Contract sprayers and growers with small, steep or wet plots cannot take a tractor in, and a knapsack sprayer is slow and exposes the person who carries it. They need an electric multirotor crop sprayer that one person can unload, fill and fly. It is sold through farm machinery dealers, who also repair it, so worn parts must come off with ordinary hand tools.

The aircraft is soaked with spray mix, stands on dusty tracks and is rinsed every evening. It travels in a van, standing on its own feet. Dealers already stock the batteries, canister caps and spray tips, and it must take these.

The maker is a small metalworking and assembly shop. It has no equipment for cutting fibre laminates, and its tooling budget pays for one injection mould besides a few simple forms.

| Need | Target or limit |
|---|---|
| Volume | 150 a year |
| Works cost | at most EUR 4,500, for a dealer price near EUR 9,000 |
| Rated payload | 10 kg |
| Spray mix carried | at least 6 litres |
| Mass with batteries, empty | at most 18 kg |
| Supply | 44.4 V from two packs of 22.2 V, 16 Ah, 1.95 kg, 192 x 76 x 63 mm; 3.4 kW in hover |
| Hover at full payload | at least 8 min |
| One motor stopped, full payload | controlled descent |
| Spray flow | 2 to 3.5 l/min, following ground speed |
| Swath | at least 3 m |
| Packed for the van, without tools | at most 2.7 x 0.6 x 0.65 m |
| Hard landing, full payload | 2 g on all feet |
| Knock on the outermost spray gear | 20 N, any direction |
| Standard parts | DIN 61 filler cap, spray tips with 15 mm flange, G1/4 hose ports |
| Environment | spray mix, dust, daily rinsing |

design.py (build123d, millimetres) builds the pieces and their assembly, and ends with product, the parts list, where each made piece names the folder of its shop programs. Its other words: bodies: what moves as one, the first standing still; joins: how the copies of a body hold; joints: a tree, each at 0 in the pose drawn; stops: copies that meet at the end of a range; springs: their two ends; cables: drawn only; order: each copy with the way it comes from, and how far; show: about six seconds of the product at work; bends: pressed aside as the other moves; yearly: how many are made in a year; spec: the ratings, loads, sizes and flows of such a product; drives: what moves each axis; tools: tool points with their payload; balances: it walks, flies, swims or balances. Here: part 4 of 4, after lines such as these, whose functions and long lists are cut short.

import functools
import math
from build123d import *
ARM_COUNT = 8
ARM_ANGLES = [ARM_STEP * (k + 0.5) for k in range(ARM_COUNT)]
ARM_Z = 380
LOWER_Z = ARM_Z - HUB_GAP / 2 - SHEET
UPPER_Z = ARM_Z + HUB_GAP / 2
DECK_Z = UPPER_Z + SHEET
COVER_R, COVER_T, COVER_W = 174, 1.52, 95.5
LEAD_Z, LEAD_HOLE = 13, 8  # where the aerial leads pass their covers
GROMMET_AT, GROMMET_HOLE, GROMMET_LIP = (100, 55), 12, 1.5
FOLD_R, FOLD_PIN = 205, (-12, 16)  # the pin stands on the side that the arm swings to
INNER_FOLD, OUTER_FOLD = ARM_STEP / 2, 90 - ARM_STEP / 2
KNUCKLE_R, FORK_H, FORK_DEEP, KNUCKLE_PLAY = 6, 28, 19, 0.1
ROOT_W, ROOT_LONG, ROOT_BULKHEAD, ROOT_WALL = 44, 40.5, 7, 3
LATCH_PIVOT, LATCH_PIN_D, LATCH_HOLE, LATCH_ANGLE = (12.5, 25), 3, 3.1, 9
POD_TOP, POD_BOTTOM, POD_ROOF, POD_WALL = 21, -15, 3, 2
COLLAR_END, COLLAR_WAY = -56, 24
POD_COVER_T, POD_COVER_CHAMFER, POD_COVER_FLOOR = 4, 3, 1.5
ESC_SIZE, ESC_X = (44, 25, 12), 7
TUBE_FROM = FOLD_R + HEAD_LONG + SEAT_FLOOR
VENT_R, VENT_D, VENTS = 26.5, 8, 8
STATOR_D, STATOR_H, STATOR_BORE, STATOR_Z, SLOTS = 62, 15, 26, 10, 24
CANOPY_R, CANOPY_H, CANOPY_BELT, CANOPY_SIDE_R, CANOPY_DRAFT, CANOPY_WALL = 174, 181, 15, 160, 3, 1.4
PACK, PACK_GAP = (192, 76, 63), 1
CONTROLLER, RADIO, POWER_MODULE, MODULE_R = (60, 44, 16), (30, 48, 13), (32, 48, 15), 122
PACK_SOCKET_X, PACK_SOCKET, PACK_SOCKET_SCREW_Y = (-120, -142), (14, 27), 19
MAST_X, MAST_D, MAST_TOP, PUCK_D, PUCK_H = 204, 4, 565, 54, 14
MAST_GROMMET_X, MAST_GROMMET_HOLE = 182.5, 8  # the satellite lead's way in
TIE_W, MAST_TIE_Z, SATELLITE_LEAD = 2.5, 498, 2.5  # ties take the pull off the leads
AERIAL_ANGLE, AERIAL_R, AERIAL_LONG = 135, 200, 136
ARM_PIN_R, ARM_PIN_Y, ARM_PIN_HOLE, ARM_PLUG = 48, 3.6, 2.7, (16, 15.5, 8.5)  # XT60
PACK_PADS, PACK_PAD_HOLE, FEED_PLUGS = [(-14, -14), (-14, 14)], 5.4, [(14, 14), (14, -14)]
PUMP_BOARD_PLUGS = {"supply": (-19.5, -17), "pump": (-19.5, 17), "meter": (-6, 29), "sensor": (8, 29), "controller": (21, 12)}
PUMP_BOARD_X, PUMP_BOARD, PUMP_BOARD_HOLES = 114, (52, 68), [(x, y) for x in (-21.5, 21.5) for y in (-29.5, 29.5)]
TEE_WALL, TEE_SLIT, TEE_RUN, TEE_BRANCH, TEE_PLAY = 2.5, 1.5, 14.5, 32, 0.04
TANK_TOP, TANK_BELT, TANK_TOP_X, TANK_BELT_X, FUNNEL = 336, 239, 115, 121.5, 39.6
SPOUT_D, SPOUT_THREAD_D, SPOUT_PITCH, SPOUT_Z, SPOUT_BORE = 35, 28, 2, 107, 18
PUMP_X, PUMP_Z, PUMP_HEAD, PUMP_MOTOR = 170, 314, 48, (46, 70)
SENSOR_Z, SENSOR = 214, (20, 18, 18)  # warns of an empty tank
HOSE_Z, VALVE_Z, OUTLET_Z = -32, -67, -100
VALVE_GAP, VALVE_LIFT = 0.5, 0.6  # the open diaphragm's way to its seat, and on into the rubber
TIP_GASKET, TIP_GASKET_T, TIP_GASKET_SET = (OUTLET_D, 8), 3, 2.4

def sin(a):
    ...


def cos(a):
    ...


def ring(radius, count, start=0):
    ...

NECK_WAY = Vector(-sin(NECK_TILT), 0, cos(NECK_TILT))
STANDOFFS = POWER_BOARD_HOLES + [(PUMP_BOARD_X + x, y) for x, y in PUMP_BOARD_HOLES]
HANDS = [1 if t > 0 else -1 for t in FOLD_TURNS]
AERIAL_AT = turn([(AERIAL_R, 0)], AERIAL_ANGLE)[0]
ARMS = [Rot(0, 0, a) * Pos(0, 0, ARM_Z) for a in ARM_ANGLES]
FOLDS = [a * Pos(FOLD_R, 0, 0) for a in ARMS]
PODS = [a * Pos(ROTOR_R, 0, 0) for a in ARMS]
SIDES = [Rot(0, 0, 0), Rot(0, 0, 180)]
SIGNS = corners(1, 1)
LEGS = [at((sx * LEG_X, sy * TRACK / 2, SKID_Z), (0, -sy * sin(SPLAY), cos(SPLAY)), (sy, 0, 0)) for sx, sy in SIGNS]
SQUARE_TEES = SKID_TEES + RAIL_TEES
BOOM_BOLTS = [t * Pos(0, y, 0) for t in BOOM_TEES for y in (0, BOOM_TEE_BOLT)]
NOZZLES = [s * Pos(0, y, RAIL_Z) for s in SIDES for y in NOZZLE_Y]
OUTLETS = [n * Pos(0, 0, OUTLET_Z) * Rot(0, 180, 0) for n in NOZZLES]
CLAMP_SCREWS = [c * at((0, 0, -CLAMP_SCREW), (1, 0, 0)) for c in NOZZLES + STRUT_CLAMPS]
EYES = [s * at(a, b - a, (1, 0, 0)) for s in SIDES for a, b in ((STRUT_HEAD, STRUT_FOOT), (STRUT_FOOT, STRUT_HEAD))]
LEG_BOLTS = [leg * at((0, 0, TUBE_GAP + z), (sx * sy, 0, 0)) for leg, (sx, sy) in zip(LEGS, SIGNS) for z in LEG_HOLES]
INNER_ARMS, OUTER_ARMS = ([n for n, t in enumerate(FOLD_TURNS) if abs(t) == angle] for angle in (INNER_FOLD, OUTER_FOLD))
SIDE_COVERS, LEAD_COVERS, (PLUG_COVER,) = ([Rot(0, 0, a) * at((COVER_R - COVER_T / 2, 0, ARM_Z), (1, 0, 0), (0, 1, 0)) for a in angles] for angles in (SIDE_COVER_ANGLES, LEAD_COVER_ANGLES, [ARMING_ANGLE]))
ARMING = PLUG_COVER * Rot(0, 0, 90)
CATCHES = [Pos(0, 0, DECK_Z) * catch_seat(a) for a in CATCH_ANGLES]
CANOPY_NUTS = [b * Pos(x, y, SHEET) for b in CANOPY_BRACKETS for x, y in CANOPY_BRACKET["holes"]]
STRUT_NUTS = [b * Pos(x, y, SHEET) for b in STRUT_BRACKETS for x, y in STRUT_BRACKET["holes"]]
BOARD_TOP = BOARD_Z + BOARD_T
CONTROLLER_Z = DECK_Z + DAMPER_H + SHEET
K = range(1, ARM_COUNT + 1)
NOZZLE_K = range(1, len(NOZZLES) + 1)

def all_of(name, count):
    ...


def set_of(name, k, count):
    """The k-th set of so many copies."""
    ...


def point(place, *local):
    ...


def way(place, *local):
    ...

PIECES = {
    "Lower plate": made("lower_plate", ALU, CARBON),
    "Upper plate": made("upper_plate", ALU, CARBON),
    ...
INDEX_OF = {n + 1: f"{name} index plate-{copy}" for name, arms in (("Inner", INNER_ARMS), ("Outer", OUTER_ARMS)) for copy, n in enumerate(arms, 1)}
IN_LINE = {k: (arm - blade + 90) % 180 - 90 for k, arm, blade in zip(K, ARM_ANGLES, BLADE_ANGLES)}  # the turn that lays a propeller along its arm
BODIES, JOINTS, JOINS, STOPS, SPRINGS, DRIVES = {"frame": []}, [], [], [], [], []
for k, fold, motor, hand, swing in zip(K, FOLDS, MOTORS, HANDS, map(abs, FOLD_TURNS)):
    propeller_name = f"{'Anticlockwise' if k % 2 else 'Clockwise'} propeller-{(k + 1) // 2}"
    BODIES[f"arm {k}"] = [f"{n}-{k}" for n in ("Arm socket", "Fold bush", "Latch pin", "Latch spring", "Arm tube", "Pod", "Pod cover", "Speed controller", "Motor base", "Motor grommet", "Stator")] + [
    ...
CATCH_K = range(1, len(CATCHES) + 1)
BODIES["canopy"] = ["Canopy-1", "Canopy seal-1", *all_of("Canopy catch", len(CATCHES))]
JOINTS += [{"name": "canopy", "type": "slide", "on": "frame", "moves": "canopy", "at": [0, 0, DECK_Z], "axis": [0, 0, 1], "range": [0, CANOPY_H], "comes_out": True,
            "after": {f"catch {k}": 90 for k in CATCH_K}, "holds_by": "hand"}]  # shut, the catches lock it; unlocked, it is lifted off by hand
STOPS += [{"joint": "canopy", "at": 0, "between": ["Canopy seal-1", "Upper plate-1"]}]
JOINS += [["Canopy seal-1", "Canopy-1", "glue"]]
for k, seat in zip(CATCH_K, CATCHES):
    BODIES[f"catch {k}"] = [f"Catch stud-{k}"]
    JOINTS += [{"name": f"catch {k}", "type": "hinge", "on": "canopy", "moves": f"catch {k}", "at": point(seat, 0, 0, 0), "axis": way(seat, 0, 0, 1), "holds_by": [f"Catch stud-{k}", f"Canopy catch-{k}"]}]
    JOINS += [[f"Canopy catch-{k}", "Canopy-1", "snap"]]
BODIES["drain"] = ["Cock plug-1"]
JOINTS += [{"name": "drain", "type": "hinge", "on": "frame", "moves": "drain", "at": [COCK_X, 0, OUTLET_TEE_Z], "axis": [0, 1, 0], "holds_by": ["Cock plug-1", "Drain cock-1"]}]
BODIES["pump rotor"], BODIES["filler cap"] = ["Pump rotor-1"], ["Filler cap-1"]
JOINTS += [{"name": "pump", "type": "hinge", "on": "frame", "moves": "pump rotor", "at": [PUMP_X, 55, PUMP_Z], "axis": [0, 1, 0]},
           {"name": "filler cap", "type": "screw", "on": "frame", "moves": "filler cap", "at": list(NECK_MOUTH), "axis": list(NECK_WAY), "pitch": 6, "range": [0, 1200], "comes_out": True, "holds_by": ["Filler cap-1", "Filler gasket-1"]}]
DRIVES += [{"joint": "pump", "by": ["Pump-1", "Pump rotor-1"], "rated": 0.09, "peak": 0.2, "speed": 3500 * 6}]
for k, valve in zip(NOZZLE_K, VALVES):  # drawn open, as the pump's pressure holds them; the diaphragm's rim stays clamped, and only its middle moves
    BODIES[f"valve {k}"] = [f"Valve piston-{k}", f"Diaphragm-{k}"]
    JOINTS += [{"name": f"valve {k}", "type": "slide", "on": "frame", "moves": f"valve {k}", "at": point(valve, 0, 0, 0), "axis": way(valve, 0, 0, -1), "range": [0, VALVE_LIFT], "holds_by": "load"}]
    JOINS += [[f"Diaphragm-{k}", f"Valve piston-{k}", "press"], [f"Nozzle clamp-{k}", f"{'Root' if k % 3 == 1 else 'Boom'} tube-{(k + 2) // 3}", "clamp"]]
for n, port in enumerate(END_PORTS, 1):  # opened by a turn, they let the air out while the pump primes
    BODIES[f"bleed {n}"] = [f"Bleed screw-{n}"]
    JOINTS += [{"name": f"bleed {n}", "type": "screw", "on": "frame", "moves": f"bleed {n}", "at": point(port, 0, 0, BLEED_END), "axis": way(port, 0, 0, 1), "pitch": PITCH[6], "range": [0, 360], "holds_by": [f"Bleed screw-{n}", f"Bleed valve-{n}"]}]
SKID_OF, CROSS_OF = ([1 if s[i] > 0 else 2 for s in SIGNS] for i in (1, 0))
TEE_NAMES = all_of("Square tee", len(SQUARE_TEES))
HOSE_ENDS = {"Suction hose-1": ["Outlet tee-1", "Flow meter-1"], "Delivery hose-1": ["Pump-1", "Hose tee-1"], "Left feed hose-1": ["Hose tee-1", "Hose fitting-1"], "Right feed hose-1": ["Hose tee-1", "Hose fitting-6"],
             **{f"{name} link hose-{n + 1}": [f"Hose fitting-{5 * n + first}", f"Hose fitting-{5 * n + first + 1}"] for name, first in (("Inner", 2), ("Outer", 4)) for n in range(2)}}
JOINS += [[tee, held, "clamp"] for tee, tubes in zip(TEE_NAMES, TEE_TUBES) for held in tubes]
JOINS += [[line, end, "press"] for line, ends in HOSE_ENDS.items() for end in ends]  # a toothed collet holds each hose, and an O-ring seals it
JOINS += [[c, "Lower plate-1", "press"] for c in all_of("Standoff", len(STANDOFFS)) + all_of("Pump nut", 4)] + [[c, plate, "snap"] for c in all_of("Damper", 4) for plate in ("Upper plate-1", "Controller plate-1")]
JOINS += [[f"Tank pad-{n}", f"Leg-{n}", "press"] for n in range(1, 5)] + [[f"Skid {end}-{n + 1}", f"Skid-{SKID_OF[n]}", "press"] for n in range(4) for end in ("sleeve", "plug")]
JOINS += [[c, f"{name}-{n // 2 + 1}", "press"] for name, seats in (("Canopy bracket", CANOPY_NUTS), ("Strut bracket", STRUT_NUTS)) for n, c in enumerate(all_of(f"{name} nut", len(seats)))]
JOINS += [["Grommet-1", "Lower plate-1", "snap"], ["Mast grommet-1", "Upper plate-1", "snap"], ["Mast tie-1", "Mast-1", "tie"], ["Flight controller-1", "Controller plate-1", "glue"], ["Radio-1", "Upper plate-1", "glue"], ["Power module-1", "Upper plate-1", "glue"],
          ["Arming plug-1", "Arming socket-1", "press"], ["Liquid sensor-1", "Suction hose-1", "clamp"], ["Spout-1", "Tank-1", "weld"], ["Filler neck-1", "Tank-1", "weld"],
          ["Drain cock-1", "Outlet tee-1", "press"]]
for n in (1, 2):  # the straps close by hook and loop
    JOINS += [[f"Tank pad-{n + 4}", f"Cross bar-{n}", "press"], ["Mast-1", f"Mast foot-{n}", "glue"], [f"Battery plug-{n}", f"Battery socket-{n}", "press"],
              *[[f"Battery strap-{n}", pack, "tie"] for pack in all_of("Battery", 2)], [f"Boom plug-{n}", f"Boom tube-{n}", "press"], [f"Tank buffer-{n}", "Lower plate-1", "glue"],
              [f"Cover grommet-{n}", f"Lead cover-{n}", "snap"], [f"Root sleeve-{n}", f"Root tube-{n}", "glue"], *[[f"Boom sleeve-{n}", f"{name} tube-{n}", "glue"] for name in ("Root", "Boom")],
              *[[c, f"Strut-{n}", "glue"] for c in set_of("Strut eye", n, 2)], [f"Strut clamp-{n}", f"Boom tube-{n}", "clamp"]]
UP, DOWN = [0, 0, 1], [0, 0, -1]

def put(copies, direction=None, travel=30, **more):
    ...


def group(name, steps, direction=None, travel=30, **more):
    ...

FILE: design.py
def arm_steps(k):
    """The speed controller's leads are drawn through the open pod, tube and socket, and the phases plugged, before the cover shuts.
    The arm's plug then goes through the root, the slit seal follows it, and it is plugged in through the deck's window.
    The index plate is set over the fold pin before it is screwed down."""
    fold, hand = FOLDS[k - 1], HANDS[k - 1]
    out, back, left = way(fold, 1, 0, 0), way(fold, -1, 0, 0), way(fold, 0, 1, 0)
    arm = [put(f"Pod-{k}"), put([f"Motor base-{k}", f"Stator-{k}", f"Bell-{k}"], UP), put(set_of("Motor screw", k, 4), DOWN, 50), put(f"Motor grommet-{k}", DOWN, 50), put(f"Arm tube-{k}", back, 45),
           *group(f"socket {k}", [put(f"Arm socket-{k}"), put(f"Fold bush-{k}", out, 50)], back, 45), put(set_of("Locating screw", k, 2), UP), put(set_of("Pod pinch screw", k, 2), UP), put(set_of("Socket pinch screw", k, 2), left),
           *group(f"pod cover {k}", [put(f"Pod cover-{k}"), put(f"Speed controller-{k}", UP)], DOWN), put(set_of("Cover screw", k, 3), DOWN)]
    return [put(f"Root seal-{k}", out, 35), *group(f"arm {k}", arm, out), put(f"Fold pin-{k}", DOWN, 55), put(INDEX_OF[k], UP), put(set_of("Index screw", k, 2), UP),
            put(f"Latch spring-{k}", UP), put(f"Latch-{k}", UP), put(f"Latch pin-{k}", way(fold, 0, -hand, 0), 20),
            put(f"Arm power plug-{k}", path=[way(fold, 8, 0, 0), [0, 0, 22], way(fold, 14, 0, 0), [0, 0, 40]])]


def bolt_steps(name, n, place):
    return [put(f"{name} bolt-{n}", way(place, 0, 0, 1), 35), put(f"{name} nut-{n}", way(place, 0, 0, -1), 10)]


def pinch_steps(tees):
    return [put(set_of(name, n + 1, 2), way(SQUARE_TEES[n], 0, 0, s), 20) for n in tees for name, s in (("Tee nut", -1), ("Tee screw", 1))]


def cross_bar_steps(n):
    """A padded bar slides in between its jaws; the rear one shuts the tank in."""
    bar = [put(f"Cross bar-{n}"), put(f"Tank pad-{n + 4}", [0, 1, 0], 190)]
    return [*group(f"cross bar {n}", bar, way(SIDES[n - 1], 1, 0, 0)), put([f"Cross bar screw-{k + 1}" for k in range(4) if CROSS_OF[k] == n], DOWN, 40)]


def leg_steps(n):
    up, down = way(LEGS[n - 1], 0, 0, 1), way(LEGS[n - 1], 0, 0, -1)
    return group(f"leg {n}", [put(f"Leg-{n}"), put(f"Tank pad-{n}", up, 140), put(f"Leg socket-{n}", up, 40), put(f"Slanted tee-{n}", down, 220), put(f"Cross bar nut-{n}", UP, 10),
                              *[step for k in (2 * n - 1, 2 * n) for step in bolt_steps("Leg", k, LEG_BOLTS[k - 1])]], DOWN)


def side_steps(n):
    """The rail and the skid of one side slide up its two legs."""
    legs = [k for k in range(4) if SKID_OF[k] == n]
    down = way(LEGS[legs[0]], 0, 0, -1)
    rail = [put(f"Side rail-{n}"), put(f"Boom tee-{n}", [1, 0, 0], 150), *bolt_steps("Boom", 2 * n - 1, BOOM_BOLTS[2 * n - 2]), *[put(TEE_NAMES[4 + k], [SIGNS[k][0], 0, 0], TEE_BRANCH) for k in legs]]
    skid = [put(f"Skid-{n}"), *[put(copy, [SIGNS[k][0], 0, 0], 160) for k in legs for copy in (TEE_NAMES[k], f"Skid sleeve-{k + 1}", f"Skid plug-{k + 1}")]]
    return [*group(f"rail {n}", rail, down, 180), *group(f"skid {n}", skid, down, 30), *pinch_steps([4 + k for k in legs] + legs)]


def nozzle_steps(k):
    out, back, side = way(NOZZLES[k - 1], 0, 1, 0), way(NOZZLES[k - 1], 0, -1, 0), (k + 2) // 3
    outer = [f"Hose fitting-{2 * k - side + 1}"] if k % 3 else [f"Bleed valve-{side}", f"Bleed screw-{side}"]
    cap = [put(f"Nozzle cap-{k}"), put(f"Spray tip-{k}", UP), put(f"Tip gasket-{k}", UP)]
    parts = [put([f"{n}-{k}" for n in ("Valve body", "Diaphragm", "Valve piston", "Spring housing")]), put(f"Hose fitting-{2 * k - side}", back), put(outer, out), put(f"Tip screen-{k}", DOWN),
             *group(f"cap {k}", cap, DOWN, turn={"at": point(OUTLETS[k - 1], 0, 0, 0), "axis": DOWN, "angle": 90})]
    return group(f"nozzle {k}", parts, DOWN) + clamp_steps(k)


def clamp_steps(n):
    return [put(f"Clamp screw-{n}", way(CLAMP_SCREWS[n - 1], 0, 0, 1), 20), put(f"Clamp nut-{n}", way(CLAMP_SCREWS[n - 1], 0, 0, -1), 10)]


def boom_steps(n):
    side = SIDES[n - 1]
    out, back, ahead, astern = way(side, 0, 1, 0), way(side, 0, -1, 0), way(side, 1, 0, 0), way(side, -1, 0, 0)
    boom = [put(f"Root tube-{n}"), put(f"Nozzle clamp-{3 * n - 2}", back, 210), put(f"Root sleeve-{n}", back, 130), put(f"Boom sleeve-{n}", out, 70), put(f"Boom tube-{n}", out, 70),
            put(f"Strut clamp-{n}", out, 460), put(f"Nozzle clamp-{3 * n - 1}", out, 440), put(f"Nozzle clamp-{3 * n}", out, 40), put(f"Boom plug-{n}", out)]
    head, foot = EYES[2 * n - 2], EYES[2 * n - 1]
    strut = [put(f"Strut-{n}"), put(f"Strut eye-{2 * n - 1}", way(head, 0, 0, -1)), put(f"Strut eye-{2 * n}", way(foot, 0, 0, -1))]
    return [*group(f"boom {n}", boom, out, 55), *bolt_steps("Boom", 2 * n, BOOM_BOLTS[2 * n - 1]),
            *group(f"strut {n}", strut, path=[[0, 8 * out[1], 6], [0, 20 * out[1], 0]]), put(f"Strut bolt-{n}", astern, 20), put(f"Strut nut-{n}", ahead, 10), *clamp_steps(len(NOZZLES) + n)]


def bracket_steps(name, seats, direction):
    """Each bracket gets its two clinch nuts before it is fitted."""
    return [step for n in range(1, len(seats) // 2 + 1) for step in group(
        f"{name.lower()} {n}", [put(f"{name}-{n}"), *[put(f"{name} nut-{k}", way(seats[k - 1], 0, 0, 1), 8) for k in (2 * n - 1, 2 * n)]], direction)]


DECK = [put("Upper plate-1"), put("Mast grommet-1", UP), *bracket_steps("Canopy bracket", CANOPY_NUTS, UP), put(all_of("Bracket screw", 8), DOWN), put(all_of("Tray post", 4), UP), put(all_of("Post screw", 4), DOWN),
        put(all_of("Battery socket", 2), DOWN), put(all_of("Socket screw", 4), UP), put(all_of("Damper", 4), UP), put("Controller plate-1", UP), put(["Flight controller-1", "Radio-1", "Power module-1"], UP),
        put("Mast foot-1", UP), put(all_of("Mast screw", 2), UP), put(all_of("Mast nut", 2), DOWN), put("Mast-1", UP),
        *group("puck", [put("Satellite antenna-1"), put("Mast foot-2", DOWN), put(all_of("Antenna screw", 2), DOWN)], UP), put("Mast tie-1", in_place="tied")]
TANK = [put("Tank-1"), put("Spout-1", DOWN), put("Filler neck-1", NECK_WAY), *group("outlet", [put("Outlet bowl-1"), put("Strainer-1", UP, 50), put("Outlet gasket-1", UP, 50), put("Outlet tee-1", DOWN), put(["Drain cock-1", "Cock plug-1"], [-1, 0, 0])], DOWN, 50)]
FLOOR = [put("Lower plate-1"), put(all_of("Standoff", len(STANDOFFS)), DOWN), put(all_of("Pump nut", 4), UP), put("Grommet-1", UP), put(all_of("Arm root", ARM_COUNT), UP), put(all_of("Lower root screw", 4 * ARM_COUNT), DOWN),
         *bracket_steps("Strut bracket", STRUT_NUTS, DOWN), put(all_of("Strut bracket screw", 4), UP), put(all_of("Tank buffer", 2), DOWN), put("Whip aerial-1", DOWN), put("Aerial nut-1", UP)]
COVERS = [put(all_of("Side cover", len(SIDE_COVERS)), UP, 50),
          *[step for n, place in enumerate(LEAD_COVERS, 1) for step in group(f"lead cover {n}", [put(f"Lead cover-{n}"), put(f"Cover grommet-{n}", way(place, 0, 0, 1))], UP, 50)],
          *group("plug cover", [put("Plug cover-1"), put("Arming socket-1", way(ARMING, 0, 0, -1)), put(all_of("Arming screw", 2), way(ARMING, 0, 0, 1))], UP, 50)]
CANOPY = [*group("canopy", [put("Canopy-1"), put("Canopy seal-1", DOWN)], UP, CANOPY_H), *[put([f"Canopy catch-{k}", f"Catch stud-{k}"], way(seat, 0, 0, 1), 15) for k, seat in zip(CATCH_K, CATCHES)]]
ORDER = [
    *FLOOR, *[step for n in range(1, 5) for step in leg_steps(n)], put(all_of("Leg socket screw", 16), UP), *side_steps(1), *side_steps(2),
    *group("power board", [put("Power board-1"), put(all_of("Arm power socket", ARM_COUNT), UP), put(all_of("Arm fuse", ARM_COUNT), UP)], UP, 50), put("Pump board-1", UP, 50), put("Lead tie-1", in_place="tied"), put(all_of("Board screw", len(STANDOFFS)), UP),
    *COVERS, *group("deck", DECK, UP), put(all_of("Upper root screw", 2 * ARM_COUNT), UP), *[step for k in K for step in arm_steps(k)],
    put(["Pump-1", "Pump rotor-1"], DOWN), put(all_of("Pump screw", 4), DOWN), put("Flow meter-1", DOWN), *cross_bar_steps(1), *group("tank", TANK, [-1, 0, 0], 330), *cross_bar_steps(2),
    put("Filler gasket-1", NECK_WAY), put("Filler cap-1", NECK_WAY), *boom_steps(1), *boom_steps(2), *[step for k in NOZZLE_K for step in nozzle_steps(k)],
    *[put(line, in_place="threaded") for line in list(HOSE_ENDS)[:2]], put("Hose tee-1", [-1, 0, 0], 16), *[put(line, in_place="threaded") for line in list(HOSE_ENDS)[2:]], put("Liquid sensor-1", [1, 0, 0], 20),
    put(all_of("Anticlockwise propeller", 4) + all_of("Clockwise propeller", 4), UP), put(all_of("Propeller cap", ARM_COUNT), UP), put(all_of("Propeller screw", 2 * ARM_COUNT), UP),
    put("Battery tray-1", UP), put(all_of("Tray screw", 4), UP), put(all_of("Battery", 2), UP, 80), put(all_of("Battery strap", 2), in_place="tied"), put(all_of("Battery plug", 2), UP),
    *CANOPY, put("Arming plug-1", way(ARMING, 0, 0, 1))]


# Cables
def lead(d, colour, *points):
    return {"d": d, "finish": f"{colour} rubber", "through": list(points)}


def via(spot, heading, place=Location(), body="frame"):
    return [body, point(place, *spot), way(place, *Vector(heading).normalized())]


AHEAD, ASTERN, PORT, STARBOARD = (1, 0, 0), (-1, 0, 0), (0, 1, 0), (0, -1, 0)
PIN_Y, PACK_END, PLUG_TOP, SOCKET_UNDER = 6, -PACK[0] / 2, UPPER_Z + 29, UPPER_Z - 11
CONTROLLER_PORT_Z, MODULE_PORT_Z = CONTROLLER_Z + CONTROLLER[2] / 2, DECK_Z + 7
WAVES, WAVE, WAVE_STEP = 8, 9, 52  # the leads lie in waves in each tube: 27 of slack, of which the fold takes 18


def arm_leads(k):
    """Supply and signal to one speed controller, with slack for the fold, and its three phases to the stator."""
    arm, pod, body, angle = ARMS[k - 1], PODS[k - 1], f"arm {k}", ARM_ANGLES[k - 1]
    esc_top, plug_z = POD_BOTTOM - POD_COVER_T + POD_COVER_FLOOR + ESC_SIZE[2], BOARD_TOP + ARM_PLUG[2] / 2 - ARM_Z
    port = min(CONTROLLER[0] / 2 / abs(cos(angle)), CONTROLLER[1] / 2 / abs(sin(angle)))

    def outward(y, z, land, high):
        waves = [via((TUBE_FROM + 10 + WAVE_STEP * n, y + WAVE * (-1) ** n, z), AHEAD, arm, body) for n in range(1, WAVES + 1)]
        return [*[via((FOLD_R - FORK_DEEP + x, y, z), AHEAD, arm) for x in (-ROOT_BULKHEAD - 3, 1)], *[via((x, y, z), AHEAD, arm, body) for x in (FOLD_R + 2, TUBE_FROM + 10)], *waves,
                via((COLLAR_END, y, high), AHEAD, pod, body), via((land - high + esc_top, y, high), AHEAD, pod, body), via((land, y, esc_top), DOWN, pod, body)]

    def phase(n, x, y):
        """A loop of about 100 under the pod's roof lets the cover hang free while the bullets are plugged."""
        r, level = 7 + 2.5 * n, POD_TOP - POD_ROOF - 8
        return lead(2.4, "black", via((VENT_R + x, y, POD_TOP + STATOR_Z - 3), DOWN, pod, body), via((VENT_R + x, y, POD_TOP - POD_ROOF), DOWN, pod, body), via((12, -r, level), ASTERN, pod, body), via((-1, -r, level), ASTERN, pod, body),
                    via((-1 - r, 0, level), PORT, pod, body), via((-1, r, level), AHEAD, pod, body), via((14 + 6 * n, 8, esc_top), DOWN, pod, body))

    supply = [lead(3.5, colour, via((ARM_PIN_R + 2 + 2 * ARM_PLUG[0], ARM_PIN_Y * s, plug_z), AHEAD, arm), via((135, ARM_PIN_Y * s, plug_z - 2), AHEAD, arm), *outward(1.9 * s, -1, 0, 5.5)) for s, colour in ((1, "red"), (-1, "black"))]
    signal = lead(2, "white", via((port, 0, CONTROLLER_PORT_Z - ARM_Z), AHEAD, arm), via((70, 0, CONTROLLER_PORT_Z - ARM_Z), AHEAD, arm), via((110, 0, UPPER_Z - ARM_Z), (1, 0, -1), arm), *outward(0, 2.2, 7, 7.5))
    return [*supply, signal, *[phase(n, x, y) for n, (x, y) in enumerate(ring(1.6, 3))]]


def pack_leads(x, side, z):
    return [lead(6, colour, via((PACK_END, side * 13 + s * PIN_Y, z), ASTERN), via((x, s * PIN_Y, PLUG_TOP), DOWN)) for s, colour in ((side, "red"), (-side, "black"))]


def on_pump_board(plug, heading=UP):
    x, y = PUMP_BOARD_PLUGS[plug]
    return via((PUMP_BOARD_X + x, y, BOARD_TOP), heading)


def through_grommet(plug, dx, dy):
    """From a plug of the pump board, over the arm's leads and down through the floor."""
    start, hole = Vector(PUMP_BOARD_X, 0) + PUMP_BOARD_PLUGS[plug], Vector(GROMMET_AT) + (dx, dy)
    middle = (start + hole) / 2
    return [on_pump_board(plug), via((start.X, start.Y, 374), UP), via((middle.X, middle.Y, 374 + (hole - start).length / 2), hole - start), via((hole.X, hole.Y, 374), DOWN), via((hole.X, hole.Y, LOWER_Z - 1), DOWN)]


# 44.4 V rail: two 22.2 V 16 Ah packs (240 A, each with a 150 A time-lag fuse), put in series by the arming plug, through 8 AWG leads to the varnished power board; 77 A in hover, 190 A at full thrust, 230 A peak.
#   Each of the eight motors: a 40 A speed controller in its pod, a 14 AWG pair from an XT60 of the power board, behind a 40 A fuse (29 A peak), a signal lead from the flight controller, three phases with bullets.
#   An arm's three leads share a braided sleeve, which is tight in the root's seal and slides in the socket's bush; it crosses the fold between the knuckles, clear of the butt faces.
#   The motors have no brakes or encoders: the speed controllers find the rotors from the windings.
#   Pump motor, 1 A, 2.2 A peak: a 5 A fuse of the power board, then the pump board's 3 A blade fuse and 100 V transistor, and a twin lead through the grommet.
#   The pump's lead ends in a JST NV plug and the board's supply lead in a JST VH, so that neither fits the other's header.
#   The flight controller ramps and sets its speed by pulse width, so that the flow meter's reading follows the ground speed.
# 5 V rails: the power module, 3 A, behind a 5 A fuse of the power board. Flight controller, radio with its aerial, satellite antenna: a lead each.
#   The pump board's converter, 0.15 A. Flow meter and liquid sensor: three-core leads to the pump board, and on to the flight controller's inputs in its four-core lead.
# Stop: pulling the arming plug, outside on the hub's left side, cuts every rail; the radio's disarm switch stops all drives.
CABLES = [
    *[cable for k in K for cable in arm_leads(k)], *pack_leads(PACK_SOCKET_X[0], -1, 462), *pack_leads(PACK_SOCKET_X[1], 1, 482),
    lead(6, "black", via((PACK_SOCKET_X[0], PIN_Y, SOCKET_UNDER), DOWN), via((-108, 24, 370), (0.8, 1, 0)), via((-60, 76, 391), (1, 0.7, 0)), via((PIN_Y, 138, ARM_Z + 1), PORT), via((0, -PIN_Y, -11), UP, ARMING)),
    lead(6, "red", via((PACK_SOCKET_X[1], PIN_Y, SOCKET_UNDER), DOWN), via((-133, 27, 370), (0.5, 1, 0)), via((-76, 84, 391), (1, 0.6, 0)), via((-PIN_Y, 142, ARM_Z + 1), PORT), via((0, PIN_Y, -11), UP, ARMING)),
    lead(6, "red", via((PACK_SOCKET_X[0], -PIN_Y, SOCKET_UNDER), DOWN), via((-98, -PIN_Y, 369), AHEAD), via((-36, -12, 388), AHEAD), via((*PACK_PADS[0], BOARD_TOP), DOWN)),
    lead(6, "black", via((PACK_SOCKET_X[1], -PIN_Y, SOCKET_UNDER), DOWN), via((-118, 0, 367), (1, 0.25, 0)), via((-36, 12, 388), AHEAD), via((*PACK_PADS[1], BOARD_TOP), DOWN)),
    lead(3, "black", via((*FEED_PLUGS[0], BOARD_TOP), UP), via((32, 10, 386), (1, -0.4, 0)), via((77, -12, 386), (1, -0.4, 0)), on_pump_board("supply", DOWN)),
    lead(3, "black", via((*FEED_PLUGS[1], BOARD_TOP), UP), via((15, -35, 387), STARBOARD), via((26, -84, DECK_Z - 1), (0.2, -1, 0.7)), via((30, -104, MODULE_PORT_Z), STARBOARD), via((POWER_MODULE[0] / 2, -118, MODULE_PORT_Z), ASTERN)),
    *[lead(3, "black", via((0, s * (MODULE_R - RADIO[1] / 2), MODULE_PORT_Z), (0, -s, 0)), via((0, s * 45, CONTROLLER_PORT_Z), (0, -s, 0)), via((0, s * CONTROLLER[1] / 2, CONTROLLER_PORT_Z), (0, -s, 0))) for s in (1, -1)],
    lead(2, "black", via((*AERIAL_AT, LOWER_Z + 9), UP), via((*AERIAL_AT, 383), UP), *[via((r, 0, ARM_Z + LEAD_Z), ASTERN, Rot(0, 0, AERIAL_ANGLE)) for r in (AERIAL_R - 14, COVER_R - 12)],
         via((-80, 108, UPPER_Z - 6), (1, 0.3, 0)), via((-52, 120, DECK_Z - 1), (1, 0.2, 0.6)), via((-RADIO[0] / 2, MODULE_R, MODULE_PORT_Z), AHEAD)),
    lead(SATELLITE_LEAD, "black", via((MAST_X + PUCK_D / 2, 0, MAST_TOP + 4), AHEAD), via((MAST_X + 45, 0, MAST_TOP - 12), DOWN), via((MAST_X + 22, 0, 529), (-1, 0, -0.6)), via((MAST_X + (MAST_D + SATELLITE_LEAD) / 2, 0, MAST_TIE_Z + TIE_W / 2), DOWN),
         via((MAST_X + 2, -3.5, 478), (-0.2, -0.1, -1)), via((MAST_X - 3, -4, 460), (-0.25, 0, -1)),
         via((MAST_GROMMET_X, 0, DECK_Z - 2), DOWN), via((COVER_R + 0.5, 0, ARM_Z + LEAD_Z), ASTERN), via((140, -8, UPPER_Z - 6), (-1, -0.4, 0)), via((92, -28, DECK_Z - 1), (-1, -0.2, 0.6)), via((55, -12, CONTROLLER_PORT_Z - 1), (-1, 0.4, 0.1)),
         via((CONTROLLER[0] / 2, -5, CONTROLLER_PORT_Z), ASTERN)),
    lead(3, "grey", on_pump_board("controller"), via((118, 17, 392), (-1, 0.4, 0.1)), via((92, 28, DECK_Z - 1), (-1, 0.2, 0.7)), via((55, 12, CONTROLLER_PORT_Z - 1), (-1, -0.4, 0.1)), via((CONTROLLER[0] / 2, 5, CONTROLLER_PORT_Z), ASTERN)),
    lead(3.5, "black", *through_grommet("pump", 0, 1.8), via((112, 58, 343), AHEAD), via((128, 62, 343), (1, 0.15, 0)), via((PUMP_X - PUMP_MOTOR[0] / 2 * cos(45), 64, PUMP_Z + PUMP_MOTOR[0] / 2 * sin(45)), (1, 0, -1))),
    lead(2.2, "grey", *through_grommet("meter", -1.5, -1.8), via((108, 49, 344), (1, -0.4, 0)), via((122, 43, 344), (1, -0.4, 0)), via((137, 38, 326), DOWN), via((140, 38, 296), (0.3, 0, -1)), via((PUMP_X, 14, PUMP_Z - PUMP_HEAD / 2 - 17), STARBOARD)),
    lead(2.2, "grey", *through_grommet("sensor", 1.5, -1.8), via((111, 52, 345), (1, -0.2, 0)), via((123, 49, 344), (1, -0.3, 0)), via((137, 45, 326), DOWN), via((143, 40, 255), (0.3, -0.1, -1)), via((PUMP_X, SENSOR[1] / 2, SENSOR_Z + SENSOR[2] / 2), STARBOARD))]


def running(turns):
    """Neighbouring rotors turn opposite ways; after whole turns, each propeller lies along its arm."""
    return {f"rotor {k}": IN_LINE[k] + 360 * turns * (1 if k % 2 else -1) for k in K}


def valves(lift):
    return {f"valve {k}": lift for k in NOZZLE_K}


def latches(angle):
    return {f"latch {k}": angle for k in K}


product = {
    "name": "Eight-rotor crop sprayer",
    "yearly": 150,
    "pieces": PIECES,
    "bodies": BODIES,
    "joins": JOINS,
    "joints": JOINTS,
    "stops": STOPS,
    "springs": SPRINGS,
    "bends": [[f"Diaphragm-{k}", f"Valve body-{k}"] for k in NOZZLE_K],
    "drives": DRIVES,
    "tools": [{"on": "Tank-1", "at": [0, 0, TANK_BELT], "payload_kg": 10}],  # the frame's rating; the tank holds 7.3 litres
    "balances": True,
    "cables": CABLES,
    "order": ORDER,
    "show": [{"move": valves(VALVE_LIFT), "seconds": 0.1}, {"move": running(1), "seconds": 0.7}, {"move": {**running(2), "pump": 720, **valves(0)}, "seconds": 0.5, "steady": True},
             {"move": {**running(7), "pump": 3600}, "seconds": 2.2, "steady": True}, {"move": {**running(8), "pump": 3960, **valves(VALVE_LIFT)}, "seconds": 0.7}, {"move": latches(LATCH_ANGLE), "seconds": 0.2},
             {"move": {f"fold {n + 1}": INNER_FOLD for n in INNER_ARMS}, "seconds": 0.6}, {"move": {f"fold {n + 1}": OUTER_FOLD for n in OUTER_ARMS}, "seconds": 1.1}, {"move": latches(0), "seconds": 0.2}],
    "spec": {
        "grams": 16130,
        "volts": 44.4,
        "watts": 3400,
        # by its speed the pump gives the six size 015 tips from 2 l/min at 1 bar to 3.5 l/min at 2.9 bar
        "flows": [{"of": "water", "bar": 3, "in": [0, 0, SPOUT_Z + 45], "out": point(NOZZLES[0], 0, 0, HOSE_Z), "bore": 3},
                  {"of": "water", "bar": 3, "in": point(NOZZLES[0], 0, 0, HOSE_Z), "out": point(OUTLETS[0], 0, 0, TIP_GASKET_SET + 3), "open": {"valve 1": 0}, "shut": {"valve 1": VALVE_LIFT}, "bore": VALVE_GAP}],
        "mates": [["Outlet bowl-1", "G1/4"]],
        "loads": [{"on": "Bell-1", "newtons": 62, "way": UP}, {"on": "Tank-1", "newtons": 100, "way": DOWN}, {"in": "Valve body-1", "bar": 5}]},
}
